Subject: vertical take-off survey drone for our catalogue

We sell instruments to small survey offices, quarries and technical colleges. Their multicopters can't cover a large site in one flight, and they have no runway. We want to list a fixed-wing survey drone that takes off and lands vertically. We expect to sell 400 a year and need a works cost of about €4,500 without the camera.

It carries our 0.6 kg mapping camera, looking straight down. The body is 100 x 76 x 80 mm, with a 54 mm lens that stands out 9 mm further. Four M3 threads sit at 80 x 60 mm round the lens. The card slot and USB socket are 39 mm either side of the lens axis, and users must reach both without taking anything off. Our chargers suit 22.2 V lithium packs.

One flight is an hour of mapping at about 70 km/h, plus two minutes of hover in all. Take-off mass must stay under 10 kg and span under 2.5 m. One person brings it in an estate car, so no piece may be longer than 1.3 m. That person should have it ready in ten minutes without tools.

It flies in dry weather up to 40 °C, from tracks and mown fields, and must stand 3.5 g in gusts and pull-outs.

Safety matters to our insurers:
- If its drives fail at working height, it must come down at under 6 m/s.
- Losing any one battery must not take away steering or that safe descent.
- While someone works on it, they must be able to make every propeller dead without relying on the flight computer.

Please tell us what you would build.

# The design

**An hour in the air, two minutes of hover**

I budget 8.8 kg, or 86 N. The packs, five motors, camera and a rescue system already take 4.9 kg of it.

A plain multicopter is the first thing to rule out. Four 17-inch propellers sweep 0.59 m², so hovering needs 86^1.5/√(2 × 1.225 × 0.59) = 660 W in theory. At 55 % overall efficiency that is about 1.2 kW. Packs of 21 and 5.4 Ah hold 586 Wh at 22.2 V, which is 29 minutes. A wing is far cheaper. At an assumed lift-to-drag ratio of 11 the drag is 7.8 N. At 19.4 m/s, through a 60 % drive, that takes 250 W, or about 13 A with the electronics.

Tilting the rotors would save a motor, but it puts a loaded pivot and an actuator in the thrust path. I keep four fixed lift rotors and one cruise propeller, each sized for its own job.

Each lift rotor gives 41 N at full thrust, so the four give 164 N, 1.9 times the weight. In hover a rotor needs about 240 W on its shaft. At 5,000 rpm that is 0.46 N m, against a motor rated at 0.5. That is too close for an assumed efficiency, so the windings' heat must be measured in hover at 40 °C. Cruise takes roughly 210 W at 6,000 rpm, or 0.33 N m against 0.6. All five motors drive directly on two ball bearings.

The cruise propeller goes in the nose. A pusher at the tail would move 0.3 kg of motor, controller and blades back 1.09 m, and the balance point 37 mm with it. The 14-inch blades fold when stopped. Open, they reach 178 mm from a shaft only 140 mm above the ground, so this motor may start only in the air. A sprung switch in the rear landing pad holds its throttle line low while the aircraft stands. The autopilot arms only while it reads that switch pressed, so a broken lead or a hollow under the pad prevents take-off.

**Rotors that mustn't twist the wing**

A 2.2 m wing of about 0.63 m² flies at a lift coefficient of 0.6 at 70 km/h. The rotors hang on two 20 mm carbon booms, 420 mm from the centre, which leaves nearly 150 mm between propeller tip and fuselage. They stand 870 mm apart fore and aft. A flat tailplane would lie just under the rear discs. I use a V-tail at 35 degrees, whose panels pass more than 100 mm above them, and it needs two moving surfaces instead of three.

At 3.5 g the aircraft carries 302 N, and I take 145 N on each panel, 450 mm out. That bends the root by 65 N m. The 18 mm main spar, ground to 17.9 mm where it plugs in, has a section modulus of 204 mm³, so it sees 320 MPa if it works alone. The tube's maker must state its strength, and a proof load must confirm it.

Torsion decides more. One rotor at full thrust pitches its boom with 41 N x 0.45 m = 18 N m. The two spars, bending against each other 113 mm apart, offer only about 54 N m/rad, taken as 309 mm cantilevers of 100 GPa. That is 19 degrees before the foam helps. So I add a 30 x 20 mm carbon tube with 45-degree plies, keyed at each end into a rib on both spars. Its 240 mm length gives about 1,300 N m/rad, or 0.8 degrees.

The boom's weakest section is the slot for its plug. There 15 N m acts on about 155 mm³, close to 100 MPa before the slot's square corners raise it, so the boom needs a proof load too.

An aileron at full throw and 25 m/s needs roughly 0.28 N m, at a hinge-moment coefficient of 0.2. A 0.35 N m servo through a 20 mm arm and a 28 mm horn gives 0.49. A ruddervator needs about 0.07 N m and gets 0.35.

**A stiff frame in a soft shell**

A moulded carbon fuselage would be light, but 400 a year means many hours of lay-up, and the cost aim rules it out. I mould the skin in bead foam and put the loads into a frame of phenolic laminate, routed flat and slotted together. Sheet is mostly 2 mm, and 5 mm where tapping screws, landing loads or the tail boom come in.

The foam fuselage is two halves with 6 mm walls, and every pocket opens to the centre seam so that the core can draw. Wings and tail panels are hollow from below, under die-cut foam skins.

The other processes follow shape and number:
- The 1,600 motor mounts a year are hollow half-shells that also hold the controllers, so they are die-cast.
- Pod covers, servo covers and catches are injection moulded.
- Saddles are milled and the propeller's clamping parts are turned.
- The tail's root plates are laser-cut from 7075, because the catch window leaves narrow bars.

Tubes, motors, servos, plugs and radios are bought.

The camera stands on four dampers on a tray that closes the belly, with a window at each port. The autopilot weighs 55 g on four mounts of 0.7 N/mm. It rides at 36 Hz, well below the rotors' 80 to 90 Hz in hover.

**Apart by hand, dead by hand**

Wing spars slide into cross tubes. A plug mates as the panel comes home, and a sprung catch with a 9-degree wedge draws the joint tight. The tail panels slide into an aluminium block and lock in the same way. Each boom sits in two saddles, placed by dowels, under four thumb screws. Its plug carries two motors, which draw about 28 A in hover and up to 70 A for seconds. Its contacts are rated at 75 A, which covers both. The left and right keys differ, so a boom fits only its own side.

Two packs serve the safety demands better than one. The cruise pack feeds the main converters and the lift pack feeds a backup, joined through diodes. Their plugs don't mate with each other. Heavy leads run along the frame's sides, through the wing roots and inside the booms.

A latching button under the tail cone closes a gate that holds all five throttle lines low without the autopilot. It lies on the centre line, 204 mm from either rear disc. One broken lead would disable a single contact, so the button has two, with a lead down each side of the fuselage, and either shuts the gate. The gate opens only 5 s after the button is let out, so that the hand is clear of the rear discs. It ignores any closing shorter than 50 ms, which is four periods of the rotors' vibration. Otherwise a mere flicker of the contacts in flight would stop all five drives for those 5 s. For a failure in flight, a servo releases a cover, and a sprung pilot chute pulls out a 2 m parachute.

The frame is bonded and wired on the bench, laid in one fuselage half and closed in by the other. Electronics and camera follow, then firewall and motor, the panels and booms, and the parachute near the end. Each panel is bonded to its root rib while that rib is latched home, which takes up moulding error. For service, four thumb screws let the camera down and open the way to both power boards.

**Against the brief**

The drawn model still lacks the taller landing pads. Its release waits for them, for the radius of the cleared circle described below, and for every point left open here.

- **Camera:** not shown. It fits its threads, and both ports are open from below. But the model steps the body's corners back 6 mm for the dampers, which the brief doesn't mention. The buyer must confirm them; a flat body would foul the leads above it, and the tray would have to hang 6 mm lower.
- **Supply:** met, 22.2 V.
- **One hour:** to be tested. With 80 % of 21 Ah and two minutes of climb at 45 A, I expect about 71 minutes.
- **Two minutes of hover:** to be tested. 4.3 Ah at 55 A is 4.7 minutes.
- **Under 10 kg:** to be tested. The budget is 8.8 kg, but foam density decides it. With dense foam, at 150 kg/m³, I estimate 9.9 kg before leads, and with about 0.5 kg of them it would miss. So I cap the foam at 30 kg/m³. Its 13 litres or so then weigh 0.4 kg instead of 2.0, which brings the whole to 8.8 kg with leads; lighter foam dents sooner.
- **Span:** met, 2.2 m against 2.5 m.
- **Longest piece:** met, all under 1.3 m. The fuselage is 1,156 mm, a wing with its spars 1,089 mm, and a boom 944 mm with its propellers turned across.
- **No tools:** met, by catches, plugs, straps and thumb screws. Ten minutes is to be tested.
- **3.5 g and 40 °C:** to be tested. Air enters at the nose and leaves at the belly.
- **Tracks and mown fields:** missed, because the folded blades hang low. The landing pads must be taller, by a height to be found on such ground and checked against the camera's view, at a cost in drag and steadiness.
- **Descent:** to be tested. At 10 kg and a drag coefficient of 2.2 it works out at 4.8 m/s.
- **One battery lost:** to be tested. Either pack keeps the autopilot, ruddervators and parachute latch alive. On the backup, ailerons and camera are shed.
- **Dead propellers:** met by the gate while either of the button's two leads is sound. With both broken it is disabled, so pulling both battery plugs by hand stays the sure way.
- **Cost:** not costed. Routed sheet, foam mouldings and bought tube serve it, but every part must be priced at 400 a year against the €4,500.

Some weak spots remain, and the first two stay open. As drawn, the folded blades clear the ground by only about 20 mm, so a rough field needs a mat until the pads are taller. The parachute can't help in a low hover. Take-off and landing therefore need a cleared circle with everyone outside it, its radius worked out from the parachute's lowest opening height, found in drop tests, and from the highest speed and wind allowed below it. The cruise motor comes out backwards through the battery bay, which is slow. Panels are matched to their fuselage, so a spare wing needs its rib bonded in place. The windings are coated, not sealed, which suits dry weather only.

design.py (build123d, millimetres) builds the pieces and their assembly, and ends with product, the parts list, where each made piece names the folder of its shop programs. Its other words: bodies: what moves as one, the first standing still; joins: how the copies of a body hold; joints: a tree, each at 0 in the pose drawn; stops: copies that meet at the end of a range; loops: pins that close a linkage; springs: their two ends; cables: drawn only; order: each copy with the way it comes from, and how far; show: about six seconds of the product at work; yearly: how many are made in a year; spec: the ratings, loads, sizes and flows of such a product; drives: what moves each axis; tools: tool points with their payload; balances: it walks, flies, swims or balances. Part 1 of 5:

FILE: design.py
"""VTOL fixed-wing survey drone: foam airframe with a V-tail, four lift rotors on two booms and a folding nose propeller.

x runs along the right wing, y forward from the wing's root leading edge, z up from the datum, which stands STANCE above the floor.
"""

import math
from bisect import bisect
from functools import cache
from itertools import accumulate

from build123d import *


SUB, INT = Mode.SUBTRACT, Mode.INTERSECT
ON_BASE = (Align.CENTER, Align.CENTER, Align.MIN)


def sin(degrees):
    return math.sin(math.radians(degrees))


def cos(degrees):
    return math.cos(math.radians(degrees))


def tan(degrees):
    return math.tan(math.radians(degrees))


# ---------------------------------------------------------------- sizes: general
PLATE, THICK_PLATE = 2, 5  # laminate sheet; the thick one takes tapping screws
GLUE = 0.1  # play of a bonded seat
DRAFT = 1
GATE_ROOM, GATE_RELIEF = 0.8, 6  # depth and width of the room left beside a moulding for the vestige of its gate
M3, M3_CORE, M3_CLEAR = 3, 2.5, 3.4
M2, M2_CLEAR, M2_HEAD_ROOM = 2, 2.4, 4.6
TAPPING_PILOT, TAPPING_CLEAR = 1.8, 2.4  # for ST2.2
PAST = 3  # how far a half body runs past its centre plane before it is trimmed
ROUTER_D = 2  # the cutter of the laminate plates
STANCE = 25  # the landing pads reach this far below the datum, so that the folded nose blades clear the floor

# ---------------------------------------------------------------- sizes: fuselage
# y, half width, belly, crown, fullness above, fullness below
HULL = [
    (-818, 10, 136, 149, 2.1, 2.1), (-808, 21, 131, 154, 2.1, 2.1), (-790, 26, 127, 157, 2.2, 2.2), (-740, 27, 121, 159, 2.2, 2.2),
    (-700, 28, 117, 160, 2.2, 2.2), (-665, 30, 113, 161, 2.2, 2.2), (-632, 34, 109, 162, 2.1, 2.2), (-605, 41, 106, 165, 2.2, 2.3),
    (-577, 46, 103, 168, 2.3, 2.4), (-530, 52, 96, 173, 2.4, 2.5), (-484, 58, 87, 179, 2.5, 2.6), (-438, 64, 75, 184, 2.6, 2.7),
    (-392, 69, 61, 189, 2.7, 2.9), (-346, 74, 45, 194, 2.7, 3.1), (-300, 79, 29, 198, 2.8, 3.3), (-262, 83, 19, 200, 2.8, 3.4),
    (-222, 86, 12, 195, 2.8, 3.5), (-150, 89, 10, 198, 2.8, 3.5), (-70, 91, 10, 200, 2.8, 3.5), (0, 91, 10, 200, 2.8, 3.5),
    (60, 90, 10, 198, 2.8, 3.5), (110, 88, 12, 194, 2.8, 3.4), (150, 84, 17, 189, 2.7, 3.3), (185, 78, 27, 183, 2.6, 3.0),
    (213, 72, 40, 176, 2.5, 2.7), (240, 64, 56, 167, 2.4, 2.5), (255, 58, 66, 160, 2.3, 2.4), (268, 50, 76, 152, 2.3, 2.3),
]
RIDGE = 4  # the crown falls away from the centre line by this angle
KEEL = 3  # the belly rises from it by this one, so that the mould shuts off in its openings
HULL_WALL, CEILING = 6, 166
ROOM_Y = (-770, 240)
NOSE_Y, SHAFT_Z, MOTOR_BORE = HULL[-1][0], 115, 52
NOSE = [HULL[-1], (274, 45, 80, 148, 2.3, 2.3), (280, 39, 85, 144, 2.2, 2.2), (285, 31, 91, 138, 2.1, 2.1), (289, 21, 98, 132, 2, 2)]
NOSE_WALL, NOSE_MOUTH, NOSE_FLOOR = 2, 24, 3
NOSE_SCREW_X, NOSE_SCREW_RISE = 33, 9
NOSE_INLET, NOSE_INLET_X, NOSE_INLET_DROP = (22, 11), 13, 24  # two air inlets under the spinner
CHIN_INLET, CHIN_HALF = [(270, 62), (270, 74), (262, 76), (250, 102), (230, 102), (230, 86), (250, 62)], 22  # y, z of the duct up to the motor's bell
OUTLET = (74, 38)  # for the cooling air, in the belly under the radio
CONDUIT_D, CONDUIT_X, CONDUIT_Y = 12, 35, (215, 253)  # keeps the phase leads off the bell
FIREWALL = (42, 30)  # half axes
# x, leading edge, trailing edge, fullness
WING_FAIRING = [(45, 10, -322, 1.2), (60, 10, -320, 1.2), (76, 7, -311, 1.16), (88, 3, -303, 1.08), (98, 1, -299, 1.02), (109, 0, -298, 1)]
FAIRING_POCKETS = [[(-18, 147), (-18, 161), (-32, 165), (-59, 165), (-59, 147)], [(-201, 146), (-201, 161), (-246, 151), (-246, 146)]]  # y, z: they core out the wing fairing
TAIL_FAIRING = (-619, 142, 1.9)  # nose, height and fullness on the centre line
# the raised band between the parachute cover and the deck hatch, in the rows of the hull
SHOULDER = [(-238, 50, 150, 193, 3.5, 2), (-234, 61, 150, 201, 3.5, 2), (-227, 62, 150, 202, 3.5, 2), (-222, 59, 150, 198, 3.5, 2), (-218, 48, 150, 192, 3.5, 2)]

HATCH_Z, HATCH_END, HATCH_HALF = 158, -16, 86
HATCH_ROOM, HATCH_RELIEF = (12, 194), (30, 8)  # its hollow; half width and height of the room in which it slides over the lift pack
HATCH_SCREW, HATCH_BOSS = (50, 0, 193), 15  # x, y and seat: each head stands free on a boss
HATCH_SCREW_L, HATCH_KNOB = 40, (12, 8)
HATCH_TAIL = [(58, 0), (58, -41), (40, -62)]  # the part of it that covers the battery plugs and the parachute latch
PLUG_MOUTH = [(53, HATCH_END + 1), (53, -38), (34, -50), (34, -80)]
THUMB_NOTCH = (18, 8, -47, 4)  # width, length, y, depth: pushes the hatch forward out of its catch
HATCH_MOUTH = [(0, -26), (56, -26), (56, -7), (45, -7), (45, 7), (66, 7), (66, 130), (55, 197), (0, 197)]
RIM_STATIONS, RIM_NOSE, HATCH_NOSE = (HATCH_END + 0.5, 40, 100, 150, 190, 220, 240), 256, 250
HATCH_EDGE = 3.5  # least height of a hatch's edge
CREST = dict(nose=235, waist=208, tip=(36, 198), shoulder=(22, 226), thick=2.5, sunk=1.5)  # the pale catch on the battery hatch
KEY_Y, KEY_POST, KEY_HEAD, KEY_SLIDE = 218, 6, 9, 9  # its post and keyhole
KEY_END, KEY_TOP, CREST_GATE_Z = HATCH_Z - PLATE - 0.5, 174, 166

CHUTE_COVER = [(-219, 40, 150, 198, 3.5, 2), (-215, 48, 150, 200, 3.5, 2), (-207, 53, 150, 202, 3.5, 2), (-190, 54, 150, 204, 3.5, 2),
               (-92, 54, 150, 206, 3.5, 2), (-76, 53, 150, 205, 3.5, 2), (-68, 48, 150, 204, 3.5, 2), (-64, 40, 150, 202, 3.5, 2)]
CHUTE_RIDGE, CHUTE_Z, CHUTE_GAP = 7, 181, 1
CHUTE_Y = (CHUTE_COVER[0][0], CHUTE_COVER[-1][0])
CHUTE_HALF = max(row[1] for row in CHUTE_COVER)
CHUTE_GRIP, CHUTE_GRIP_Y, CHUTE_GRIP_Z = (16, 4), (-202, -210), 199  # two grooves across the cover's ridge: width and length, places, floor
CHUTE_TONGUE_Y, CHUTE_HEEL, CHUTE_TIP = -212, (CHUTE_Y[0] - CHUTE_GAP, 195), 20  # the cover's tongue; y and z of the edge that it tips over, and how far
CHUTE_BOX, CHUTE_BOX_Y, CHUTE_BOX_WALL = (100, 94, 63), -134, 0.8  # width and length at its rim, and height
CHUTE_BOX_DRAFT, CHUTE_BOX_CORNER, CHUTE_BOX_FOOT = 3, 14, 6
PILOT_D, CHUTE_ROOF = 54, CHUTE_Z + 11  # the sprung pilot chute, and the face of the cover that it presses on
LATCH_Y, LATCH_Z, HOOK_PLAY = -50, 179, 0.6

DECK_HATCH_Z, DECK_HATCH_Y = 174, (-456, -237)
DECK_HATCH = [(60, DECK_HATCH_Y[1]), (59, -300), (45, -390), (27, DECK_HATCH_Y[0])]
DECK_MOUTH = [(50, -255), (46, -330), (38, -390), (25, -438)]
SPINE = [(-310, 22, 201), (-446, 22, 187)]  # y, half width and ridge of the raised roof from the antenna to behind the compass
SPINE_SLOPE, SPINE_FLANK = 7, 20
MAGNET_D, MAGNET_H, MAGNET_Y = 10, 3, -246  # at the end of the hatch that is far from the compass
TONGUE, TONGUE_Y = (20, 28), -450  # holds the other end
ANTENNA_D, ANTENNA_H, ANTENNA_Y, ANTENNA_Z = 36, 38, -278, 194
COMPASS, COMPASS_Y, COMPASS_Z = (36, 32, 10), -421, 178
WHIP_D, WHIP_Y, WHIP_Z = 10, -470, 108  # hangs out of the belly, clear of the carbon boom
PAD, PAD_Y, PAD_SEAT = (116, 34), (75, -214), 20
PAD_WINDOW, PAD_WINDOW_X = (32, 18), 30  # lighten each bearer where it bends least
PAD_SWITCH_WELL, PAD_SWITCH_Z, PAD_WAY = 16, 3 - STANCE, 7  # the ground switch in the rear pad: the well round its bezel, its seat, and the way up for its lead
PLINTH_L, KEEL_Z = 44, 31  # solid foam between each pad and the frame's lower edge
CAMERA, CAMERA_Y, CAMERA_SCREWS, CAMERA_STEP = (100, 76, 80), -135, (80, 60), 6  # its corners are stepped for the dampers
LENS_D, LENS_L, PORT_X = 54, 9, 39  # its card slot and its USB-C socket lie on either side of the lens
CAMERA_TRAY, CAMERA_TRAY_Z, CAMERA_WINDOW = (103, 112), 16, (16, 32)  # closes the belly, with a window at each port
CAMERA_POSTS, CAMERA_POST_H, CAMERA_BEARER, CAMERA_TAB = (90, 96), 16, 14, 10  # the tray hangs on four posts under two bearers
RADAR, RADAR_Y, RADAR_Z = (40, 40, 14), -256, 21
BUTTON_Y, BUTTON_Z, BUTTON_PLATE, BUTTON_WELL = -515, 101, 30, 22  # the stop button, sunk in the belly behind the wing and clear of every propeller
BUTTON_THREAD, BUTTON_CAP, BUTTON_STROKE, BUTTON_L = 12, 9, 2.5, 21
TAIL_BOOM_D, TAIL_BOOM_Z, TAIL_CRADLE_Y = 20, 136, (-660, -600)  # a carbon tube from the frame to the tail block

# ---------------------------------------------------------------- sizes: inner frame
FRAME_HALF = 54
SIDE_OUTLINE = [(177, 52), (177, 146), (156, 146), (124, 96), (-16, 122), (-36, CEILING), (-204, CEILING), (-250, 151), (-436, 151), (-436, 120), (-384, 104),
                (-242, 100), (-233, KEEL_Z), (-174, KEEL_Z), (-168, 88), (-97, KEEL_Z), (130, KEEL_Z)]
SIDE_WINDOWS = [(-32, 2, 52, 106), (12, 48, 52, 98), (58, 92, 52, 90), (102, 130, 52, 85), (140, 161, 56, 104), (-86, -54, 44, 112), (-122, -96, 62, 104), (-152, -130, 86, 104),
                (-168, -127, 124, 154), (-236, -202, 120, 142), (-300, -246, 121, 141), (-372, -310, 121, 141), (-224, -184, 48, 100)]  # y0, y1, z0, z1
FORMER_Y, FORMER_HALF, FORMER_WAY = (-391, -429), (17, 12), (30, 14)  # half height in the middle and at the ends; x and diameter of the cable holes
TRAY_Z, TRAY_Y, TRAY_TABS = 40, (-42, 145), (-20, 52, 120)
TRAY_WINDOW, TRAY_WINDOW_X, TRAY_WINDOW_Y = (30, 36), 19, (-16, 29, 74, 119)
BULKHEAD_Y, BULKHEAD_Z, BULKHEAD_TABS = -44, (TRAY_Z, 142.5), (66, 122)
STOP_Y, STOP_Z, STOP_TABS = 168, (54, 148), (70, 130)  # ends the bay for both packs, and carries the cruise controller and the motor bearers
STOP_WINDOWS = [(0, 90, 46, 56), (40, 116, 16, 44), (-40, 116, 16, 44)]  # x, z, width, height; the cruise motor is changed through the middle one
BEARER_X, BEARER_ROOT, BEARER_HALF, BEARER_TAB = 27, (97, 143), 18, 8  # the motor bearers: z at the battery stop, half height at the firewall
BEARER_FORK, BEARER_HOLES = (12, 12), [(188, 119, 24), (217, 117, 22), (242, 115, 18)]  # length and height of the way for the phase leads; y, z and diameter
DECK_Z, DECK_Y, DECK_TABS = 112, (-384, -90), (-105, -180, -270, -360)
DECK_WINDOWS = [(-22, -135, 36, 64), (22, -135, 36, 64), (0, -213, 84, 54), (0, -292, 60, 62), (0, -360, 42, 30)]  # x, y, width, length
RADIO_WAY, RADIO_SLOT = (16, -332), (14, 8)
LATCH_PLATE_Y = (-62, -38)
TAB = 16
CRUISE_PACK, PACK_PLAY = (86, 177, 75), 4  # six cells, 21000 mAh; it drops straight in, with 11 free on each side and this much in length
BUMPER, BUMPER_Z = (76, 26, 6), (100, 134)  # behind the cruise pack, and ahead of the lift pack
BUFFER_X, BUFFER_T, BUFFER_Z, BUFFER_LEAD = 29, 12, (56, 96, 116), 11  # ahead of the cruise pack: foot, knee and top, and how far its ramp leads the pack in
HANDLE, HANDLE_X, HANDLE_Y = (12, 44, 22), 34, 64  # its two webbing loops, beside the lift pack
LIFT_PACK = (50, 150, 44)  # six cells, 5400 mAh
LIFT_PACK_Y = STOP_Y - BUMPER[2] - LIFT_PACK[1] / 2
STRAP_W, STRAP_T, STRAP_Y = 20, 1.5, (30, 98)
XT90, QS8 = (22, 11), (26, 13)  # faces of the Amass XT90 of the cruise pack and the QS8 of the lift pack, which don't mate with each other
SOCKET_X, SOCKET_Z, SOCKET_L, XT90_L, QS8_L = 25, 133, 16, 18, 22  # 16 or more is free beside and above each plug
CRUISE_ESC, CRUISE_ESC_Z, CRUISE_ESC_EARS, CRUISE_ESC_EAR_T = (67, 31, 12), 76, 78, 4

BOARD_T, BOARD_CORNER, STANDOFF_H, DAMPER_H, BOARD_HOLE = 1.6, 2, 6, 10, 3.2
MOUNT_H, MOUNT_D, MOUNT_WALL, DAMPER_CAP = 14, 11, 0.6, 1.5  # four hollow mounts of 0.7 N/mm hold the 55 g autopilot at 36 Hz, under the rotors' 89
LIFT_BOARD, LIFT_BOARD_Z, LIFT_BOARD_ROWS = (96, 48), 57, (20, -4)  # both rows of screws lie above the battery tray
POWER_BOARD, POWER_BOARD_Z = (96, 42), 104
EXPANSION_BOARD, EXPANSION_Y = (84, 70), -293
CORE_BOARD = (46, 40)
RTK_BOARD, RTK_Y = (71, 46), -358
RADIO, RADIO_Y, RADIO_EARS, RADIO_EAR_T = (50, 30, 11), -358, 60, 2
BOARD_MARGIN = 4  # screw holes from the edges
PACK_PLUG, LEAD_PLUG = (13, 26, 14, 4.4), (11, 22, 11, 3.75)  # the keyed two-pole connectors of the heavy leads: width, length, pitch, hole in the board
HEADER_H, HEADER_PLUG_H, HEADER_WALL, BARB, LATCH_W, LATCH_T = 9, 8, 1.5, 0.6, 6, 1.2
# where the leads end on each board: the plus pole of each heavy connector, with the minus pole under it, and the middle of each harness socket
LIFT_PLUGS = {"battery": (0, 0, PACK_PLUG), "right": (32, 0, LEAD_PLUG), "left": (-32, 0, LEAD_PLUG)}
POWER_PLUGS = {"battery": (16, 8, PACK_PLUG), "cruise": (37, 6, LEAD_PLUG)}
BACKUP_SOCKET, SUPPLY_SOCKET = (31, 16), (-12, 15)
SOCKETS = {"supply": (-23, 28), "backup": (-7, 28), "cruise": (3, 29), "latch": (12, 29), "camera": (24, 29),
           "right wing": (35, 14), "pilot": (35, -2), "right tail": (35, -16), "left wing": (-35, 14), "radar": (-35, -4), "left tail": (-35, -16),
           "receiver": (-18, -29), "radio": (-5, -29), "stop": (6, -29), "compass": (18, -29), "second stop": (-28, -29), "ground": (-15, 28)}

# ---------------------------------------------------------------- sizes: wing and tail
EDGE = 3  # thickness of the trailing edges
TOP_SKIN, LOW_SKIN, FOAM_RIB, FOAM_WEB, LEDGE = 4, 3, 6, 10, 5
HINGE_Z, HINGE_GAP, HINGE_BEVEL, END_GAP = 1.2, 1.6, 18, 2
LEAF_W, LEAF_L, LEAF_T = 16, 10, 1
PLUG_L, FLANGE_T = 9, 2  # body and flange of the wing, tail and boom plugs
# the wing's plug and socket are screwed to their plates by three ears each; each plate has holes for the other's screw heads
PLUG_EARS, EAR_D, EAR_T = [(0, 9), (10, -9), (-10, -9)], 5, 3
# a torque tube of 45 degree plies, keyed into a rib on both spars at each end, ties the boom to the root with 1300 N m/rad: it pitches at 16 Hz, and 0.8 degrees at full thrust
TORQUE_TUBE, TORQUE_Y, TORQUE_Z, TORQUE_START = (30, 20, 1, 2), -104, 18, 58  # width, height, wall, corner
TORQUE_RIB_T, TORQUE_RIB_Y, TORQUE_RIB_HOLE = 3, (-199, -61), (-135, 14)
ROOT_HOLES = [(-24, 13, 16), (-47, 17, 22), (-212, 12, 14), (-234, 9, 10)]  # y, z and diameter: they lighten the wing's root rib and its plate


class WING:
    """One wing panel: x from the root seam, y from the root leading edge, z from its flat underside."""

    ROOT = (111, 0, 140)
    CHORD, SET, RISE, FLAT = 298, 2, 0.096, 0.1  # the section is 13% thick and flat from 10% of the chord
    # x, leading edge, trailing edge, fullness
    TIP = [(889, -14, -298, 1), (911, -16, -298, 1), (929, -21, -298, 0.97), (947, -30, -298, 0.88), (959, -42, -297, 0.76), (967, -58, -294, 0.64),
           (975, -95, -288, 0.52), (980, -150, -282, 0.45), (985, -205, -274, 0.45), (989, -240, -264, 0.5)]
    HINGE_Y, FLAP, THROW = -213, (336, 874), (-22, 28)
    HINGES = [389 + 105 * k for k in range(5)]
    SPARS = [(-75, 18, 900, 100), (-188, 12, 551, 70)]  # y, diameter, reach into the panel and into the fuselage
    SPAR_PLAY = (0.1, 0.3)  # ground off the plug-in ends: the main spar locates the wing, the rear one takes up the error of their pitch
    WEBS = ((0, 57), (62, 293), (324, 745), (780, 901))  # foam between the main spar and the top skin, open at the laminate ribs and the pitot hoses
    RIBS = (140, 268, 400, 545, 690, 800)
    SKIN_FRONT, SKIN_END, BAY_REAR, INNER_BAY_REAR = 30, 908, -196, -246
    CATCH_Y, BUTTON, BUTTON_PLAY = -120, 41, 2
    PLUG, PLUG_Y, PLUG_Z = (30, 10), -162, 15
    LINK_X, LINK, HORN = 341, 85, 28  # plane of the pushrod, the servo's shaft ahead of the hinge, and the horn's radius
    ROOT_END = -298


class TAIL:
    """One tail panel, in the same way."""

    ROOT, DIHEDRAL = (30, -625, 153), 35
    INCIDENCE = -5  # about its spar: the aircraft trims at 20 m/s with its ruddervators 1 degree up
    CHORD, SET, RISE, FLAT = 188, 3.5, 0.075, 0.1
    TIP = [(296, -31, -188, 1), (321, -36, -188, 0.97), (341, -47, -188, 0.85), (352, -64, -188, 0.68), (358, -92, -188, 0.55),
           (361, -128, -187, 0.5), (364, -166, -184, 0.5)]
    HINGE_Y, FLAP, THROW = -130, (2, 303), (-28, 20)
    HINGES = [30 + 122 * k for k in range(3)]
    SPARS, SPAR_PLAY, WEBS = [(-106, 10, 256, 28)], (0.05,), ()
    RIBS = (124, 250)
    SKIN_FRONT, SKIN_END, BAY_REAR, INNER_BAY_REAR = 22, 296, -111, None
    CATCH_Y, BUTTON, BUTTON_PLAY = -58, 38, 1
    PLUG, PLUG_Y, PLUG_Z = (10, 5), -89, 10
    LINK_X, LINK, HORN = 68, 66, 20
    ROOT_END = HINGE_Y + HINGE_GAP


TAIL_PIN = (-31, 4, 8)  # y, diameter and z of the incidence pin
TAIL_BLOCK_T, TAIL_BLOCK_H = 14, (6.5, 7.5)
TAIL_HUB_D, TAIL_SPIGOT_L, TAIL_SPIGOT_BORE = 22, 16, 14  # where the block is bonded into the tail boom
LEAD_IN, LEAD_IN_L, PIN_POINT = 0.6, 2, 1.2  # on the spars and the mouths that take them, and on the tail pin
AILERON_ROD_D, AILERON_ROD_Y = 3, -240
PITOT_X, PITOT_D, PITOT_OUT, PITOT_IN, PITOT_Z = 723, 4, 58, 48, 12
AIRSPEED, AIRSPEED_X, AIRSPEED_Y = (22, 18, 8), 370, -97  # reached through the servo's opening

# catch: u from the seam outward, v along the chord, w from the skin
CATCH_TILT, CATCH_TRAVEL = 3, 9
CATCH_LEAD, CATCH_OVER = 9, 4  # its nose is a self-locking wedge that draws the panel home; it can rise this much further, which takes up 0.3 of wear
CATCH_PIVOT, CATCH_PIN, CATCH_PIN_SEAT, CATCH_BORE = (31, -11.2), 2, 1.95, 2.2  # ISO 8740 pin, 2.15 over its ridges
PAD_TOP, PAD_T, PAD_START, PAD_END = -4.1, 3, 0.3, 40
SKIRT, SKIRT_T = (-10.6, -7.4), 2.4  # the lower edge of its rim at the nose and at the far end
CATCH_HALF, CATCH_WALL, CATCH_RIM, CATCH_FLOOR, CATCH_END = 10, 2.4, -8.4, -15.5, 38
CATCH_BAR, CATCH_HEEL, CATCH_CORNER = -3.5, 6.5, 1
SPRING_U, SPRING_D, SPRING_WIRE, SPRING_FITTED, SPRING_FREE, PEG_D, PEG_H = 14, 7, 0.6, 10.6, 15, 4, 5
BUTTON_CORNER, GRIP_U, GRIP_L, DISH_D, GRIP_DEPTH = 3, (7, 11, 15), 28, 26, 0.6  # grooves in the wing's button, a dish in the tail's

# servo and linkage: x from the pushrod's plane toward the case
SERVO_L, SERVO_W, SERVO_X, SERVO_SHAFT = 29, 13, (8, 36), 7.5
SERVO_LUG_X, SERVO_LUG_T, SERVO_LUG_PITCH = 14, 2, 35
ARM, BALL_D, BALL_HALF, BALL_SHANK, ROD_D, ROD_GAP, LINK_HOLE = 20, 4.8, 3, 16, 2, 8, 2.1
COVER_X, COVER_HALF, COVER_T = (-11, 44), 28, 2
COVER_SCREWS = [(x, y) for x in (COVER_X[0] + 4, COVER_X[1] - 4) for y in (4 - COVER_HALF, COVER_HALF - 4)]
FRAME_LAP, POST_T = 6, 4.5

# ---------------------------------------------------------------- sizes: booms and rotors
BOOM_X, BOOM_Z, BOOM_D, BOOM_WALL = 420, 126, 20, 1
ROTOR_Y, ROTOR_ANGLE = (347, -523), (30, -35)
BOOM_PLUG_Y, BOOM_SOCKET_L = -125, 16
SOCKET_PLATE_Z, SOCKET_PLATE_L, SOCKET_PLATE_TAB = 7, 44, 24  # carries the boom's socket between the boom ribs
SADDLE_Y, SADDLE_W, SADDLE_HALF, SADDLE_SCREW_X, SADDLE_EAR = (-53, -208), 14, 21.5, 17, 7
DOWEL_D, DOWEL_L, DOWEL_SEAT, DOWEL_DEPTH, DOWEL_SLOT = 3, 14, 2.98, 6, 5  # one in each saddle places and clocks the boom before its plug meets
PLUG_FLANGE, PLUG_SEAT = 0.5, (46, 15)  # the boom plug's flange lies this far under its face, on a seat that is bonded round the boom
BOOM_RIB_FEET = ((-90, -45), (-218, -176))  # where the boom ribs reach down round the spars
LUG_HALF, LUG_TOP, LUG_BOLT_Z, LUG_BOLT_HOLE, CAP_WALL, CAP_EAR, CLAMP_GAP = 9, 14, 9, 4.1, 3, 6, 0.5
# y from the rotor's axis, half width, height above and depth below the boom's axis, fullness
POD = [(-112, 14.5, 14, 14, 2), (-98, 14, 14, 14, 2), (-80, 14.5, 14, 14, 2.1), (-61, 18.5, 13.5, 15, 2.5), (-43, 24, 13, 17, 3), (-20, 27, 13, 18, 3.5),
       (0, 27, 13, 18, 3.5), (12, 25.5, 13, 17.5, 3.4), (22, 22, 12.5, 16, 3), (30, 16, 10.5, 13, 2.6), (35, 9, 7, 8, 2.2), (37, 4, 3, 3, 2)]
POD_WALL, POD_TUBE_END, POD_BOLTS, POD_NOSE_SCREW, POD_GAP = 2, -68, (-78, -102), 20, 0.3
POD_COLLAR = (30.6, 6)  # diameter and length, where the boom enters
POD_COVER_WALL, POD_LAND = 1.5, 5  # the cover seats the boom this far past each bolt
POD_RIB, POD_RIB_TOP = [(7, -40), (4.5, -105)], 14.8  # half width and y of the rib along its neck
CRUSH_D, CRUSH_BORE, CRUSH_L = 5, 3.2, 18  # a spacer on each bolt inside the boom
POD_SEAT, POD_ROOF, POD_BOSS, POD_BOSS_TOP, POD_HEAD_Z = 13.5, 9.5, 7, 17, -13
POD_LEAD_HOLE, SLEEVE_WALL = (12, -29), 0.6  # diameter and y, outside the motor's base, and its silicone lining
LIFT_ESC, LIFT_ESC_Y, LIFT_ESC_EARS, ESC_EAR_T = (26, 58, 11), -20, 35, 1.5
MOTOR_PCD = 25  # four M3
LIFT_MOTOR = dict(d=54, core=46, length=27, shaft=4)
CRUISE_MOTOR = dict(d=42, core=35, length=44, shaft=5)
MOTOR_BASE, MOTOR_HUB = 5, 3
PROP_HUB_D, PROP_HUB_H, PROP_SCREWS, PROP_PLATE_T = 22, 6, 12, 2  # two M3 and a 4 mm pilot
# 17 x 5.8 inch: radius, narrow side, wide side, thickness, pitch angle
PROP = [(7, 7, 7, 5, 0), (36, 6, 7, 4.5, 12), (52, 9, 12, 4, 19), (72, 10, 27, 3.6, 18), (140, 8, 15, 2.4, 10), (216, 4, 5, 1.2, 6)]

YOKE_Y, YOKE_T, YOKE_H, YOKE_HUB, STUD_D, STUD_PITCH = 300, 10, 14, 20, 8, 1.25
FOLD_X, FOLD, BLADE_ROOT, BLADE_HEEL = 36, 55, 8, 5  # 8 mm root on a 3 mm pin
BLADE = [(9, 8, 7, 0), (22, 13, 5, 38), (48, 26, 4, 26), (85, 27, 3, 18), (120, 19, 2, 14), (142, 7, 1, 12)]  # 14 x 9.5 inch: from the pin, chord, thickness, pitch angle
FOLD_WIRE, FOLD_COIL, FOLD_TURNS, FOLD_PITCH, FOLD_PRELOAD = 0.7, 7, 5, 0.8, 50  # the spring that folds each blade: 17 N mm folded, 36 open
FOLD_HOOKS, FOLD_BEND, BLADE_BOLT_L = (10, 8.5), 1, 25  # its hooks on the yoke and on the blade, from the pin
FOLD_SPACER, FOLD_FLANGE = (5, 6), (9, 0.5)  # the arbor in its coils, and the flange that keeps them on
ADAPTER_D, ADAPTER_L, STUD_L, STUD_THREAD, ADAPTER_BORE = 12.5, 20, 20, 12, 17  # a collet
TAPER, SLIT_W, SLIT_L, RING_D, RING_START = 1 / 4, 0.8, 15, 16, 2  # its taper on the diameter, its slits, and the ring that closes it
SPIGOT_D, SPIGOT_L = 10, 6  # centres the ring and the yoke
SPINNER_D, SPINNER_L, SPINNER_TIP, SPINNER_THREAD = 31, 33, 4, 13
SPANNER_HOLE, SPANNER_DEPTH, SPANNER_Z = 4.2, 4.5, 5  # for the 4 mm pin of a hook spanner DIN 1810 B 30-32


# ---------------------------------------------------------------- shapes that several pieces share
def block(x0, x1, y0, y1, z0, z1):
    return Solid.make_box(x1 - x0, y1 - y0, z1 - z0, Plane((x0, y0, z0)))


def rod(d, start, end):
    way = Vector(end) - Vector(start)
    return Solid.make_cylinder(d / 2, way.length, Plane(start, z_dir=way))


def drilled_hole(d, depth, mouth):
    """A blind hole under a plane, with the drill's point."""
    side = Face(Wire.make_polygon([(0, 0, 0), (d / 2, 0, 0), (d / 2, 0, -depth), (0, 0, -depth - d / 2 / tan(59))]))
    return mouth * Solid.revolve(side, 360, Axis.Z)


def prism(points, z0, z1, corner=0, plane=Plane.XY):
    """A polygon, with round corners if wanted, from z0 to z1 of a plane."""
    face = Face(Wire.make_polygon([(*point, z0) for point in points]))
    if corner:
        face = face.fillet_2d(corner, face.vertices())
    return plane * Solid.extrude(face, (0, 0, z1 - z0))


def corners(x0, x1, y0, y1):
    return [(x0, y0), (x1, y0), (x1, y1), (x0, y1)]


def both_sides(points):
    """The whole outline from its right half."""
    right = [point for point in points if point[0] > 0]
    return right + [(-x, y) for x, y in right[::-1]]


def smooth(rows, count, sized):
    """Rows at even steps on curves that pass through the given ones without overshoot; the first columns are lengths."""
    steps = [math.hypot(b[0] - a[0], max(abs(v - u) for u, v in zip(a[1:sized], b[1:sized]))) for a, b in zip(rows, rows[1:])]
    rates = [[(v - u) / h for u, v in zip(a, b)] for a, b, h in zip(rows, rows[1:], steps)]
    slopes = [rates[0], *([2 * p * q / (p + q) if p * q > 0 else 0 for p, q in zip(a, b)] for a, b in zip(rates, rates[1:])), rates[-1]]
    run, out = [0, *accumulate(steps)], []
    for i in range(1, count - 1):
        s = i * run[-1] / (count - 1)
        k = bisect(run, s) - 1
        t, h = (s - run[k]) / steps[k], steps[k]
        out.append(tuple((1 + 2 * t) * (1 - t) ** 2 * a + t * (1 - t) ** 2 * h * p + t * t * (3 - 2 * t) * b + t * t * (t - 1) * h * q
                         for a, b, p, q in zip(rows[k], rows[k + 1], slopes[k], slopes[k + 1])))
    return [rows[0], *out, rows[-1]]


def half_section(y, half, z0, z1, above, below, ridge, keel):
    """The +x half of a rounded section, from crown to keel; both fall away from the centre plane for draft."""
    mid, fine = (z0 + z1) / 2, [Vector(-PAST, y, z1 + PAST * tan(ridge))]
    for k in range(361):
        n, lean, way = (above, ridge, 1) if k < 180 else (below, keel, -1)
        x = half * abs(sin(k / 2)) ** (2 / n)
        fine.append(Vector(x, y, mid + way * (z1 - mid - x * tan(lean)) * abs(cos(k / 2)) ** (2 / n)))
    fine.append(Vector(-PAST, y, z0 - PAST * tan(keel)))
    run = [0, *accumulate((b - a).length for a, b in zip(fine, fine[1:]))]
    spots = [(bisect(run, s := run[-1] * k / 18) - 1, s) for k in range(1, 18)]
    points = [fine[0], *(fine[i] + (fine[i + 1] - fine[i]) * ((s - run[i]) / (run[i + 1] - run[i])) for i, s in spots), fine[-1]]
    return Wire([Edge.make_spline(points, parameters=list(range(19))), Edge.make_line(points[-1], points[0])])


def half_body(rows, count, ridge=2 * DRAFT, keel=2 * DRAFT):
    return Solid.make_loft([half_section(*row, ridge, keel) for row in smooth(rows, count, 4)])


def inset(rows, wall):
    """The rows of the room inside a wall."""
    out = []
    for k, row in enumerate(rows):
        a, b = rows[max(k - 1, 0)], rows[min(k + 1, len(rows) - 1)]
        side, low, high = (math.hypot(1, (b[i] - a[i]) / (b[0] - a[0])) for i in (1, 2, 3))
        out.append((row[0], row[1] - wall * side, row[2] + wall * low, row[3] - wall * high, *row[4:]))
    return out


def whole(half, y0, y1, z0=-300, z1=300):
    """Both sides of a half body, between two stations and two heights."""
    right = half.intersect(block(0, 300, y0, y1, z0, z1))
    right = right.solids()[0]
    return right.fuse(right.mirror(Plane.YZ)).clean()


@cache
def hull():
    return half_body(HULL, 56, RIDGE, KEEL)


@cache
def hull_room():
    return half_body(inset([row for row in smooth(HULL, 56, 4) if ROOM_Y[0] <= row[0] <= ROOM_Y[1]], HULL_WALL), 36, RIDGE, KEEL)


def hull_width(y, z):
    """Half width of the fuselage above its widest line."""
    _, half, z0, z1, n, _ = min(smooth(HULL, 1200, 4), key=lambda row: abs(row[0] - y))
    x, mid = 0, (z0 + z1) / 2
    for _ in range(8):
        x = half * max(1 - ((z - mid) / (z1 - mid - x * tan(RIDGE))) ** n, 0) ** (1 / n)
    return x


def chord_z(p, y):
    """Height of the chord plane, where a panel's mould parts."""
    return EDGE / 2 + (y + p.CHORD) * tan(p.SET)


def nose_y(p, x):
    return p.TIP[0][1] * x / p.TIP[0][0]


def top_z(p, y, nose=0, end=None, full=1):
    """Height of the aerofoil's upper side."""
    chord = nose - (end or -p.CHORD)
    s = max(nose - y, 0) / chord
    return chord_z(p, y) + full * p.RISE * chord * math.sqrt(s) * (1 - s) * (1 + 0.15 * s) / 0.405 + EDGE / 2 * s


def foil(p, x, nose, end, full=1, cut=None):
    """The aerofoil across x: arched above, with a round entry and a flat behind it below."""
    last = cut or end
    low = lambda y, share=1: Vector(x, y, chord_z(p, y) - share * (EDGE / 2 + full * (chord_z(p, y) - EDGE / 2)))
    upper = [Vector(x, y := nose + (last - nose) * (k / 12) ** 2, top_z(p, y, nose, end, full)) for k in range(13)]
    entry = [low(nose + (end - nose) * p.FLAT * (1 - cos(15 * k)), sin(15 * k)) for k in range(7)]
    return Wire([Edge.make_spline(upper, parameters=list(range(13))), Edge.make_line(upper[-1], low(last)),
                 Edge.make_line(low(last), entry[-1]), Edge.make_spline(entry[::-1], parameters=list(range(7)))])


@cache
def panel_skin(p):
    with BuildPart() as skin:
        add(Solid.make_loft([foil(p, PLATE, 0, -p.CHORD), foil(p, *p.TIP[0])], ruled=True))
        add(Solid.make_loft([foil(p, *row) for row in smooth(p.TIP, 22, 3)]))
    return skin.part


WING_AT = Pos(WING.ROOT)
TAIL_PIVOT = Pos(0, TAIL.SPARS[0][0], LOW_SKIN + TAIL.SPARS[0][1] / 2)
TAIL_RIGGING = Rot(-TAIL.SET, 0, 0) * TAIL_PIVOT * Rot(TAIL.INCIDENCE, 0, 0) * TAIL_PIVOT.inverse()
TAIL_AT = Pos(TAIL.ROOT) * Rot(0, -TAIL.DIHEDRAL, 0) * Pos(0, 0, -chord_z(TAIL, 0)) * TAIL_RIGGING
ACROSS = Plane.YZ.location  # lays a flat piece across x


def spot(place, *point):
    return (place * Pos(*point)).position


def catch_at(p):
    return Pos(0, p.CATCH_Y, top_z(p, p.CATCH_Y)) * Rot(CATCH_TILT, 0, 0)


def spar_z(d):
    return LOW_SKIN + d / 2


TAIL_SPAR_AT = spot(TAIL_AT, -PLATE, TAIL.SPARS[0][0], spar_z(TAIL.SPARS[0][1]))
BOOM_ON_WING = BOOM_X - WING.ROOT[0]
TORQUE_END = BOOM_ON_WING - LUG_HALF - PLATE  # at the inner boom rib


def servo_y(p):
    """Middle of the servo's case and cover."""
    return p.HINGE_Y + p.LINK - SERVO_SHAFT


def groove(y, d, z, x0, x1):
    """A round-topped channel along x that opens downward."""
    with BuildPart() as way:
        with BuildSketch(Plane.YZ.offset(x0)):
            with Locations((y, z - 15)):
                SlotCenterToCenter(30, d, rotation=90)
        extrude(amount=x1 - x0)
    return way.part


def button_outline(p, play=0, start=PAD_START):
    """The catch's button from above: half round on the wing, round on the tail."""
    r = p.BUTTON / 2
    with BuildSketch() as outline:
        with Locations((PAD_END - r + play, 0)):
            Circle(r + play)
        if p is WING or play:
            with Locations((start, 0)):
                Rectangle(PAD_END - r + play - start, 2 * (r + play), align=(Align.MIN, Align.CENTER))
        else:
            with Locations(((start + PAD_END) / 2, 0)):
                SlotOverall(PAD_END - start, 2 * r)
        if p is WING and not play:
            split(bisect_by=Plane.YZ.offset(start))
            fillet(outline.vertices().group_by(Axis.X)[0], BUTTON_CORNER)
    return outline.sketch


# ---------------------------------------------------------------- wing and tail panels (EPO foam)
def skin_outline(p, inward=0):
    """The flat lower skin from above; inward of it lie the bays."""
    end, rear = p.SKIN_END - inward, p.BAY_REAR - LEDGE + inward
    front = [(x, nose_y(p, x) - p.SKIN_FRONT - inward) for x in (PLATE + (FOAM_RIB if inward else 0), end)]
    if not p.INNER_BAY_REAR:
        return [*front, (end, rear), (front[0][0], rear)][::-1]
    step, deep = p.FLAP[0] - END_GAP - 2 - inward, p.INNER_BAY_REAR - LEDGE + inward
    return [*front, (end, rear), (step, rear), (step, deep), (front[0][0], deep)][::-1]


def bay_section(p, x):
    nose = nose_y(p, x)
    front, rear = nose - p.SKIN_FRONT, (p.INNER_BAY_REAR or p.BAY_REAR) - LEDGE
    roof = [Vector(x, y := front + (rear - front) * k / 8, top_z(p, y, nose) - TOP_SKIN) for k in range(9)]
    return Wire([Edge.make_spline(roof, parameters=list(range(9))), *Wire.make_polygon([roof[-1], (x, rear, -6), (x, front, -6), roof[0]], close=False).edges()])


def leaf_seats(p, way):
    y0, y1 = sorted((p.HINGE_Y, p.HINGE_Y + way * (HINGE_GAP + LEAF_L + 1)))
    return [block(x - LEAF_W / 2 - 0.3, x + LEAF_W / 2 + 0.3, y0, y1, -6, HINGE_Z) for x in p.HINGES]


def drafted(middle, width):
    """Section of a foam rib, which widens toward the top skin."""
    return [(middle + s * (width / 2 + (z - LOW_SKIN) * tan(DRAFT)), z) for s, z in ((-1, -10), (1, -10), (1, 50), (-1, 50))]


@cache
def panel_hollows(p):
    """All that the lower half of the mould takes out of a panel."""
    with BuildPart() as bays:
        add(Solid.make_loft([bay_section(p, 0), bay_section(p, p.SKIN_END)], ruled=True))
        add(prism(skin_outline(p, LEDGE), -5, 50), mode=INT)
        add([prism(drafted(x + FOAM_RIB / 2, FOAM_RIB), 0, p.CHORD, plane=Plane.XZ) for x in p.RIBS], mode=SUB)
        for x0, x1 in p.WEBS:
            add(prism(drafted(p.SPARS[0][0], FOAM_WEB), x0, x1, plane=Plane.YZ), mode=SUB)
        extrude(Pos(0, p.CATCH_Y, -10) * button_outline(p, FOAM_RIB, 0), amount=60, mode=SUB)
    outline = [(0 if x == PLATE else x, y) for x, y in skin_outline(p)]
    ways = [groove(y, d + GLUE, spar_z(d), 0, reach + 1) for y, d, reach, _ in p.SPARS]
    ways.append(block(0, 2 * FOAM_RIB + 2, p.PLUG_Y - p.PLUG[0] / 2 - 0.5, p.PLUG_Y + p.PLUG[0] / 2 + 0.5, -6, p.PLUG_Z + p.PLUG[1] / 2 + 1))
    if p is WING:
        width, height = TORQUE_TUBE[0] + GLUE, TORQUE_TUBE[1] + GLUE
        ways += [groove(p.PLUG_Y, 16, p.PLUG_Z - 1, FOAM_RIB, p.RIBS[-2] + 2 * FOAM_RIB),
                 groove(p.PLUG_Y, EAR_D + 1, p.PLUG_Z + PLUG_EARS[0][1], 0, PLATE + EAR_T + 1),
                 block(TORQUE_START, TORQUE_END, TORQUE_Y - width / 2, TORQUE_Y + width / 2, -6, TORQUE_Z + height / 2)]
    else:
        ways.append(groove(TAIL_PIN[0], TAIL_PIN[1] + GLUE, TAIL_PIN[2], 0, 24))
        ways.append(block(p.LINK_X + COVER_X[0] - FRAME_LAP - 0.5, p.LINK_X + COVER_X[1] + FRAME_LAP + 0.5, servo_y(p) - COVER_HALF - 0.5, servo_y(p) + COVER_HALF + 0.5, -6, 9))
    flap = block(p.FLAP[0] - END_GAP - (p is TAIL), p.FLAP[1] + END_GAP, -p.CHORD - 5, p.HINGE_Y + HINGE_GAP, -6, 45)
    with BuildPart() as notch:
        extrude(Pos(0, p.CATCH_Y, -6) * button_outline(p, p.BUTTON_PLAY + 0.2, 0), amount=51)
    return [prism(outline, -6, LOW_SKIN), *bays.part.solids(), *ways, flap, notch.part, *leaf_seats(p, 1)]


@cache
def panel(p):
    with BuildPart() as piece:
        add(panel_skin(p))
        recess, *others = panel_hollows(p)
        add(recess, mode=SUB)
        add(others, mode=SUB)
    return piece.part


def mirrored(part):
    with BuildPart() as piece:
        add(part.mirror(Plane.YZ))
    return piece.part


def make_right_wing():
    return panel(WING)


def make_left_wing(drilled=True):
    with BuildPart() as piece:
        add(panel(WING).mirror(Plane.YZ))
        if drilled:
            add(rod(PITOT_D + GLUE, (-PITOT_X, 5, PITOT_Z), (-PITOT_X, nose_y(WING, PITOT_X) - PITOT_IN, PITOT_Z)), mode=SUB)
    return piece.part


def make_right_tail():
    return panel(TAIL)


def make_left_tail():
    return mirrored(panel(TAIL))


def flap_profile(p):
    """What lies behind the hinge, bevelled so that the surface can rise."""
    y = p.HINGE_Y - HINGE_GAP
    return [(y, -5), (y, 2 * HINGE_Z), (y - 40 * tan(HINGE_BEVEL), 2 * HINGE_Z + 40), (-p.CHORD - 5, 2 * HINGE_Z + 40), (-p.CHORD - 5, -5)]


@cache
def flap_body(p):
    with BuildPart() as piece:
        add(panel_skin(p))
        add(prism(flap_profile(p), p.FLAP[0] + PLATE, p.FLAP[1], plane=Plane.YZ), mode=INT)
    return piece.part


def flap_hollows(p):
    if p is WING:
        return [*leaf_seats(p, -1), groove(AILERON_ROD_Y, AILERON_ROD_D + GLUE, AILERON_ROD_D / 2 + 0.5, p.FLAP[0] + 9, p.FLAP[1] - 9)]
    x = p.LINK_X - BALL_HALF
    return [*leaf_seats(p, -1), block(x - PLATE, x, p.HINGE_Y - 26, p.HINGE_Y, -6, 7)]


@cache
def flap(p):
    with BuildPart() as piece:
        add(flap_body(p))
        add(flap_hollows(p), mode=SUB)
    return piece.part


def make_right_aileron():
    return flap(WING)


def make_left_aileron():
    return mirrored(flap(WING))


def make_right_ruddervator():
    return flap(TAIL)


def make_left_ruddervator():
    return mirrored(flap(TAIL))


def lower_skin(p):
    with BuildPart() as piece:
        with BuildSketch():
            Polygon(*skin_outline(p), align=None)
            with Locations((p.LINK_X + sum(COVER_X) / 2, servo_y(p))):
                RectangleRounded(COVER_X[1] - COVER_X[0] + 2 * GATE_ROOM, 2 * COVER_HALF + 0.6, 3, mode=SUB)
            if p is WING:
                x = BOOM_X - p.ROOT[0]
                with Locations([(x, y) for y in SADDLE_Y]):
                    Rectangle(2 * LUG_HALF + 0.6, SADDLE_W + 0.6, mode=SUB)
                for y0, y1 in BOOM_RIB_FEET:
                    with Locations([(x + s * (LUG_HALF + PLATE / 2), (y0 + y1) / 2) for s in (1, -1)]):
                        Rectangle(PLATE + 1.2, y1 - y0 + 0.6, mode=SUB)
                with Locations((x, BOOM_PLUG_Y)):
                    Rectangle(p.PLUG[1] + 1, p.PLUG[0] + 1, mode=SUB)
        extrude(amount=LOW_SKIN / 2, both=True)
    return piece.part


def make_wing_skin():
    return lower_skin(WING)


def make_tail_skin():
    return lower_skin(TAIL)


# ---------------------------------------------------------------- fuselage (EPO foam)
@cache
def fuselage_body():
    """The right half with its wing and tail fairings."""
    nose, height, full = TAIL_FAIRING
    centre = Pos(-PAST, nose, height - chord_z(TAIL, 0)) * TAIL_RIGGING * foil(TAIL, 0, 0, -TAIL.CHORD, full, TAIL.ROOT_END - 16)
    with BuildPart() as piece:
        add(hull())
        add(half_body(SHOULDER, 9, CHUTE_RIDGE))
        add(Solid.make_loft([Pos(0, 0, WING.ROOT[2]) * foil(WING, *row) for row in smooth(WING_FAIRING, 8, 3)]))
        add(Solid.make_loft([centre, TAIL_AT * foil(TAIL, -PLATE, 0, -TAIL.CHORD, 1, TAIL.ROOT_END)], ruled=True))
    return piece.part


def tail_pocket(y, length, z0, z1):
    """Room behind the tail's mating plate, open to the centre seam."""
    low, high = spot(TAIL_AT, 0, y, z0), spot(TAIL_AT, 0, y, z1)
    floor = low.Z - (low.X + PAST + 1) * tan(TAIL.DIHEDRAL)
    points = [(-PAST - 1, floor), (low.X, low.Z), (high.X, high.Z), (-PAST - 1, high.Z)]
    middle = (low.Y + high.Y) / 2
    return prism(points, -middle - length / 2, -middle + length / 2, plane=Plane.XZ)


def bearer_outline():
    """A motor bearer from the side, between the battery stop and the firewall."""
    root = STOP_Y + PLATE
    return [(root, BEARER_ROOT[0]), (NOSE_Y, SHAFT_Z - BEARER_HALF), (NOSE_Y, SHAFT_Z + BEARER_HALF), (root, BEARER_ROOT[1])]


def around(size, y, play=0):
    """The corners of a rectangle on the centre line."""
    w, l = size[0] / 2 + play, size[1] / 2 + play
    return corners(-w, w, y - l, y + l)

@cache
def fuselage_hollows():
    """All that the core takes out of the right half; every pocket opens to the centre seam."""
    x0, root = -PAST - 1, WING.ROOT[0]
    mouth = lambda points, z0, z1: prism(both_sides(points), z0, z1, 5)
    plinths = [block(x0, 100, y - PLINTH_L / 2, y + PLINTH_L / 2, 0, KEEL_Z) for y in PAD_Y]
    plinths.append(block(x0, 100, BUTTON_Y - BUTTON_PLATE / 2 - 4, BUTTON_Y + BUTTON_PLATE / 2 + 4, 0, BUTTON_Z + PLATE + 4))
    room = hull_room().cut(block(x0, 100, -800, HATCH_END, CEILING, 250), block(x0, 100, *TAIL_CRADLE_Y, 0, TAIL_BOOM_Z), *plinths)
    with BuildPart() as conduit_seat:
        with BuildSketch(Plane.XZ.offset(-NOSE_Y - 2)):
            with Locations((CONDUIT_X / 2 + 5, SHAFT_Z)):
                SlotCenterToCenter(CONDUIT_X - 10, CONDUIT_D + GLUE)
        extrude(amount=NOSE_Y + 2 - CONDUIT_Y[0])
    tips = SHAFT_Z + NOSE_SCREW_RISE
    bays = [
        *room.solids(),
        rod(MOTOR_BORE, (0, ROOM_Y[1] - 30, SHAFT_Z), (0, NOSE_Y + 2, SHAFT_Z)),
        block(x0, NOSE[0][1] + 5, NOSE_Y - GATE_ROOM, NOSE_Y + 2, SHAFT_Z - GATE_RELIEF / 2 - 1, SHAFT_Z + GATE_RELIEF / 2 - 1),  # clears the nose cap's gate
        block(x0, NOSE_SCREW_X + 3, NOSE_Y - 4, NOSE_Y + 2, tips - 2, tips + 2),  # room for the tips of the nose screws
        conduit_seat.part,
        prism(CHIN_INLET, x0, CHIN_HALF, plane=Plane.YZ),
        prism(SIDE_OUTLINE, x0, FRAME_HALF + PLATE, plane=Plane.YZ),
        prism([(y + 2 * (y == NOSE_Y), z) for y, z in bearer_outline()], x0, BEARER_X + PLATE / 2, plane=Plane.YZ),
        rod(TAIL_BOOM_D + GLUE, (0, TAIL_SPAR_AT.Y, TAIL_BOOM_Z), (0, FORMER_Y[1], TAIL_BOOM_Z)),
        rod(TAIL_HUB_D + 1, *((0, TAIL_SPAR_AT.Y + s * (TAIL_BLOCK_T / 2 + 1), TAIL_BOOM_Z) for s in (-1, 1))),
    ]
    box_x, box_y = (size / 2 + 0.3 for size in CHUTE_BOX[:2])
    hatches = [
        block(x0, HATCH_HALF, HATCH_END, NOSE_Y + 2, HATCH_Z - PLATE, 215),
        mouth(HATCH_MOUTH, 120, HATCH_Z),
        block(x0, 8, 190, KEY_Y + KEY_SLIDE + 8, 148, HATCH_Z),
        prism(corners(-CHUTE_HALF - CHUTE_GAP, CHUTE_HALF + CHUTE_GAP, CHUTE_Y[0] - CHUTE_GAP, CHUTE_Y[1] + CHUTE_GAP), CHUTE_Z, 215, 14),
        prism(corners(-box_x, box_x, CHUTE_BOX_Y - box_y, CHUTE_Y[1] + 0.8), 150, CHUTE_Z + 1, CHUTE_BOX_CORNER),
        block(x0, TONGUE[0] / 2 + 0.5, CHUTE_TONGUE_Y - TONGUE[1] / 2 - 1, CHUTE_TONGUE_Y + TONGUE[1] / 2 + 2, CHUTE_Z - 2 * PLATE, CHUTE_Z + 0.3),
        prism(both_sides([(x + 0.5, y - 1.5) for x, y in HATCH_TAIL]), CHUTE_Z, 215),
        prism(both_sides(PLUG_MOUTH), 150, CHUTE_Z + 1),
        prism(both_sides(DECK_HATCH), DECK_HATCH_Z, 215, 6),
        mouth(DECK_MOUTH, 140, DECK_HATCH_Z + 1),
        rod(MAGNET_D + GLUE, (0, MAGNET_Y, DECK_HATCH_Z - MAGNET_H), (0, MAGNET_Y, DECK_HATCH_Z + 1)),
        block(x0, TONGUE[0] / 2 + 0.5, TONGUE_Y - TONGUE[1] / 2 - 1, TONGUE_Y + TONGUE[1] / 2, DECK_HATCH_Z - 2 * PLATE, DECK_HATCH_Z + 0.3),
    ]
    belly = [
        prism(around(CAMERA_TRAY, CAMERA_Y, 0.5), 2, 50, 6),
        rod(BUTTON_WELL, (0, BUTTON_Y, 80), (0, BUTTON_Y, BUTTON_Z + 12)),
        prism(around((BUTTON_PLATE, BUTTON_PLATE), BUTTON_Y, GLUE), BUTTON_Z, BUTTON_Z + PLATE),
        block(x0, RADAR[0] / 2, RADAR_Y - RADAR[1] / 2, RADAR_Y + RADAR[1] / 2, 2, 45),
        prism(corners(-OUTLET[0] / 2, OUTLET[0] / 2, RADIO_Y - OUTLET[1] / 2, RADIO_Y + OUTLET[1] / 2), 20, 90, 4),
        rod(WHIP_D + GLUE, (0, WHIP_Y, 70), (0, WHIP_Y, WHIP_Z)),
        *(block(x0, 75, y - PAD[1] / 2, y + PAD[1] / 2, 2, PAD_SEAT) for y in PAD_Y),
        rod(PAD_WAY, (0, PAD_Y[1], PAD_SEAT - 1), (0, PAD_Y[1], KEEL_Z + 1)),
    ]
    z, catch = WING.ROOT[2], spot(WING_AT * catch_at(WING), 0, 0, CATCH_FLOOR)
    plug_z, ears = z + WING.PLUG_Z, [(WING.PLUG_Y + dy, dz) for dy, dz in PLUG_EARS]
    wing_root = [
        *(rod(d + 2 + GLUE, (x0, y, z + spar_z(d)), (root, y, z + spar_z(d))) for y, d, _, _ in WING.SPARS),
        block(x0, root, WING.PLUG_Y - WING.PLUG[0] / 2 - 1, WING.PLUG_Y + WING.PLUG[0] / 2 + 1, plug_z - 7, plug_z + 7),
        *(block(x0, root, y - EAR_D / 2 - 0.5, y + EAR_D / 2 + 0.5, *sorted((plug_z, plug_z - dz - math.copysign(EAR_D / 2 + 0.5, dz)))) for y, dz in ears),
        block(x0, root, catch.Y - 16, catch.Y + 16, catch.Z - 4, catch.Z + 10),
        *(prism(pocket, x0, root - PLATE - HULL_WALL, plane=Plane.YZ) for pocket in FAIRING_POCKETS),
    ]
    (spar_y, spar_d, _, _), top = TAIL.SPARS[0], top_z(TAIL, TAIL.CATCH_Y)
    tail_root = [
        tail_pocket(spar_y, TAIL_BLOCK_T + 0.8, spar_z(spar_d) - TAIL_BLOCK_H[0] - GLUE, spar_z(spar_d) + TAIL_BLOCK_H[1] + GLUE),
        tail_pocket(TAIL.PLUG_Y, TAIL.PLUG[0] + 2, TAIL.PLUG_Z - 4, TAIL.PLUG_Z + 7),
        tail_pocket(TAIL.CATCH_Y, 32, top + CATCH_FLOOR - 4, top + CATCH_RIM + 5),
        tail_pocket(TAIL_PIN[0], TAIL_PIN[1] + 2, TAIL_PIN[2] - 3, TAIL_PIN[2] + 3),
    ]
    return [*bays, *hatches, *belly, *wing_root, *tail_root]


@cache
def make_right_fuselage():
    with BuildPart() as piece:
        add(fuselage_body())
        split(bisect_by=Plane.YZ, keep=Keep.TOP)
        for hollow in fuselage_hollows():
            add(hollow, mode=SUB)
    return piece.part


def make_left_fuselage():
    return mirrored(make_right_fuselage())


def crest_prism(play=0):
    (x, y), (sx, sy) = CREST["tip"], CREST["shoulder"]
    with BuildPart() as shape:
        with BuildSketch(Plane.XY.offset(HATCH_Z + 1)):
            with BuildLine():
                Polyline((-sx, sy), (-x, y + 3), (-x + 3, y))
                ThreePointArc((-x + 3, y), (0, CREST["waist"]), (x - 3, y))
                Polyline((x - 3, y), (x, y + 3), (sx, sy))
                ThreePointArc((sx, sy), (0, CREST["nose"]), (-sx, sy))
            make_face()
            if play:
                offset(amount=play)
        extrude(amount=40)
    return shape.part


def nose_outline(z, nose):
    """The fuselage ahead of the wing, from above, where it is that high."""
    side = [(math.floor(hull_width(y, z)), y) for y in RIM_STATIONS]
    edge = Edge.make_spline([Vector(point) for point in [*side, (0, nose), *[(-x, y) for x, y in side[::-1]]]])
    return Face(Wire([edge, Edge.make_line(edge @ 1, edge @ 0)]))


@cache
def battery_hatch_body():
    x, y, seat = HATCH_SCREW
    with BuildPart() as body:
        with BuildSketch(Plane.XY.offset(HATCH_Z)):
            add(nose_outline(HATCH_Z + HATCH_EDGE, HATCH_NOSE))
            Polygon(*both_sides(HATCH_TAIL)[::-1], align=None)
        extrude(amount=50, dir=(0, 0, 1))
        add(whole(hull(), CHUTE_Y[1], NOSE_Y - 2, HATCH_Z - 3), mode=INT)
        with Locations([(s * x, y, seat - 15) for s in (1, -1)]):
            Cone(HATCH_BOSS / 2 + 4, HATCH_BOSS / 2, 15, align=ON_BASE)
    return body.part


def battery_hatch_hollows():
    """From below, and from above."""
    (x, y, seat), (width, length, notch_y, depth) = HATCH_SCREW, THUMB_NOTCH
    below = [whole(hull_room(), *HATCH_ROOM, HATCH_Z - 3), rod(KEY_POST + 1, (0, KEY_Y, HATCH_Z - 3), (0, KEY_Y, 180)),
             block(-HATCH_TAIL[0][0] - 1, HATCH_TAIL[0][0] + 1, CHUTE_Y[1], RIM_STATIONS[0], HATCH_Z - 3, CHUTE_Z),
             block(-HATCH_RELIEF[0], HATCH_RELIEF[0], HATCH_ROOM[0] - KEY_SLIDE - 2, HATCH_ROOM[0] + 1, HATCH_Z - 3, HATCH_Z + HATCH_RELIEF[1]),
             *(rod(M3_CLEAR, (s * x, y, HATCH_Z - 3), (s * x, y, seat + 1)) for s in (1, -1))]
    crown = max(row[3] for row in HULL)
    gate_y = CREST["nose"] + GATE_ROOM - GATE_RELIEF / 2
    above = [crest_prism(0.3).cut(Pos(0, 0, -CREST["sunk"]) * whole(hull(), 180, NOSE_Y - 5, 140)),
             rod(GATE_RELIEF, (0, gate_y, CREST_GATE_Z), (0, gate_y, crown)),  # clears the catch's gate
             prism(corners(-width / 2, width / 2, notch_y - length / 2, notch_y + length / 2), crown - depth, crown + 5, 3)]
    return below, above


def make_battery_hatch():
    below, above = battery_hatch_hollows()
    with BuildPart() as piece:
        add(battery_hatch_body())
        add(below + above, mode=SUB)
    return piece.part


def make_hatch_catch():
    nose = whole(hull(), 180, NOSE_Y - 5, 140)
    with BuildPart() as piece:
        add(crest_prism())
        add(Pos(0, 0, CREST["thick"] - CREST["sunk"]) * nose, mode=INT)
        add(Pos(0, 0, -CREST["sunk"]) * nose, mode=SUB)
        with Locations((0, KEY_Y, KEY_END)):
            Cone(KEY_POST / 2 - 0.2, KEY_POST / 2 + 0.1, KEY_TOP - KEY_END, align=ON_BASE)
            Cone(1.25, 1.05, 16, align=ON_BASE, mode=SUB)
    return piece.part


def spine_section(y, half, ridge, way):
    """An end of the deck hatch's roof, which leans back like its flanks."""
    eaves, foot = ridge - half * tan(SPINE_SLOPE), ridge - 9
    right = [(half, eaves), (half + (eaves - foot) * tan(SPINE_FLANK), foot)]
    return Wire.make_polygon([(x, y + way * (ridge - z) * tan(SPINE_FLANK), z) for x, z in [(0, ridge), *both_sides(right)]])


@cache
def deck_hatch_body():
    with BuildPart() as body:
        with BuildSketch(Plane.XY.offset(DECK_HATCH_Z)) as outline:
            Polygon(*both_sides(DECK_HATCH)[::-1], align=None)
            fillet(outline.vertices(), 6)
            offset(amount=-0.5)
        extrude(amount=40)
        add(whole(hull(), DECK_HATCH_Y[0] - 1, DECK_HATCH_Y[1] + 1, DECK_HATCH_Z - 3), mode=INT)
        add(Solid.make_loft([spine_section(*row, way) for row, way in zip(SPINE, (1, -1))], ruled=True))
    return body.part


def deck_hatch_hollows():
    z = DECK_HATCH_Z
    below = [prism(corners(-30, 30, -390, -306), z - 3, z + 6, 8), rod(12, (0, ANTENNA_Y, z - 3), (0, ANTENNA_Y, ANTENNA_Z + 1)),
             rod(8, (0, COMPASS_Y, z - 3), (0, COMPASS_Y, COMPASS_Z + 1)), rod(MAGNET_D + GLUE, (0, MAGNET_Y, z - 3), (0, MAGNET_Y, z + MAGNET_H))]
    w, l = COMPASS[0] / 2 + 0.3, COMPASS[1] / 2 + 0.3
    above = [rod(ANTENNA_D + 3, (0, ANTENNA_Y, ANTENNA_Z), (0, ANTENNA_Y, 210)), prism(corners(-w, w, COMPASS_Y - l, COMPASS_Y + l), COMPASS_Z, 210, 3)]
    return below, above
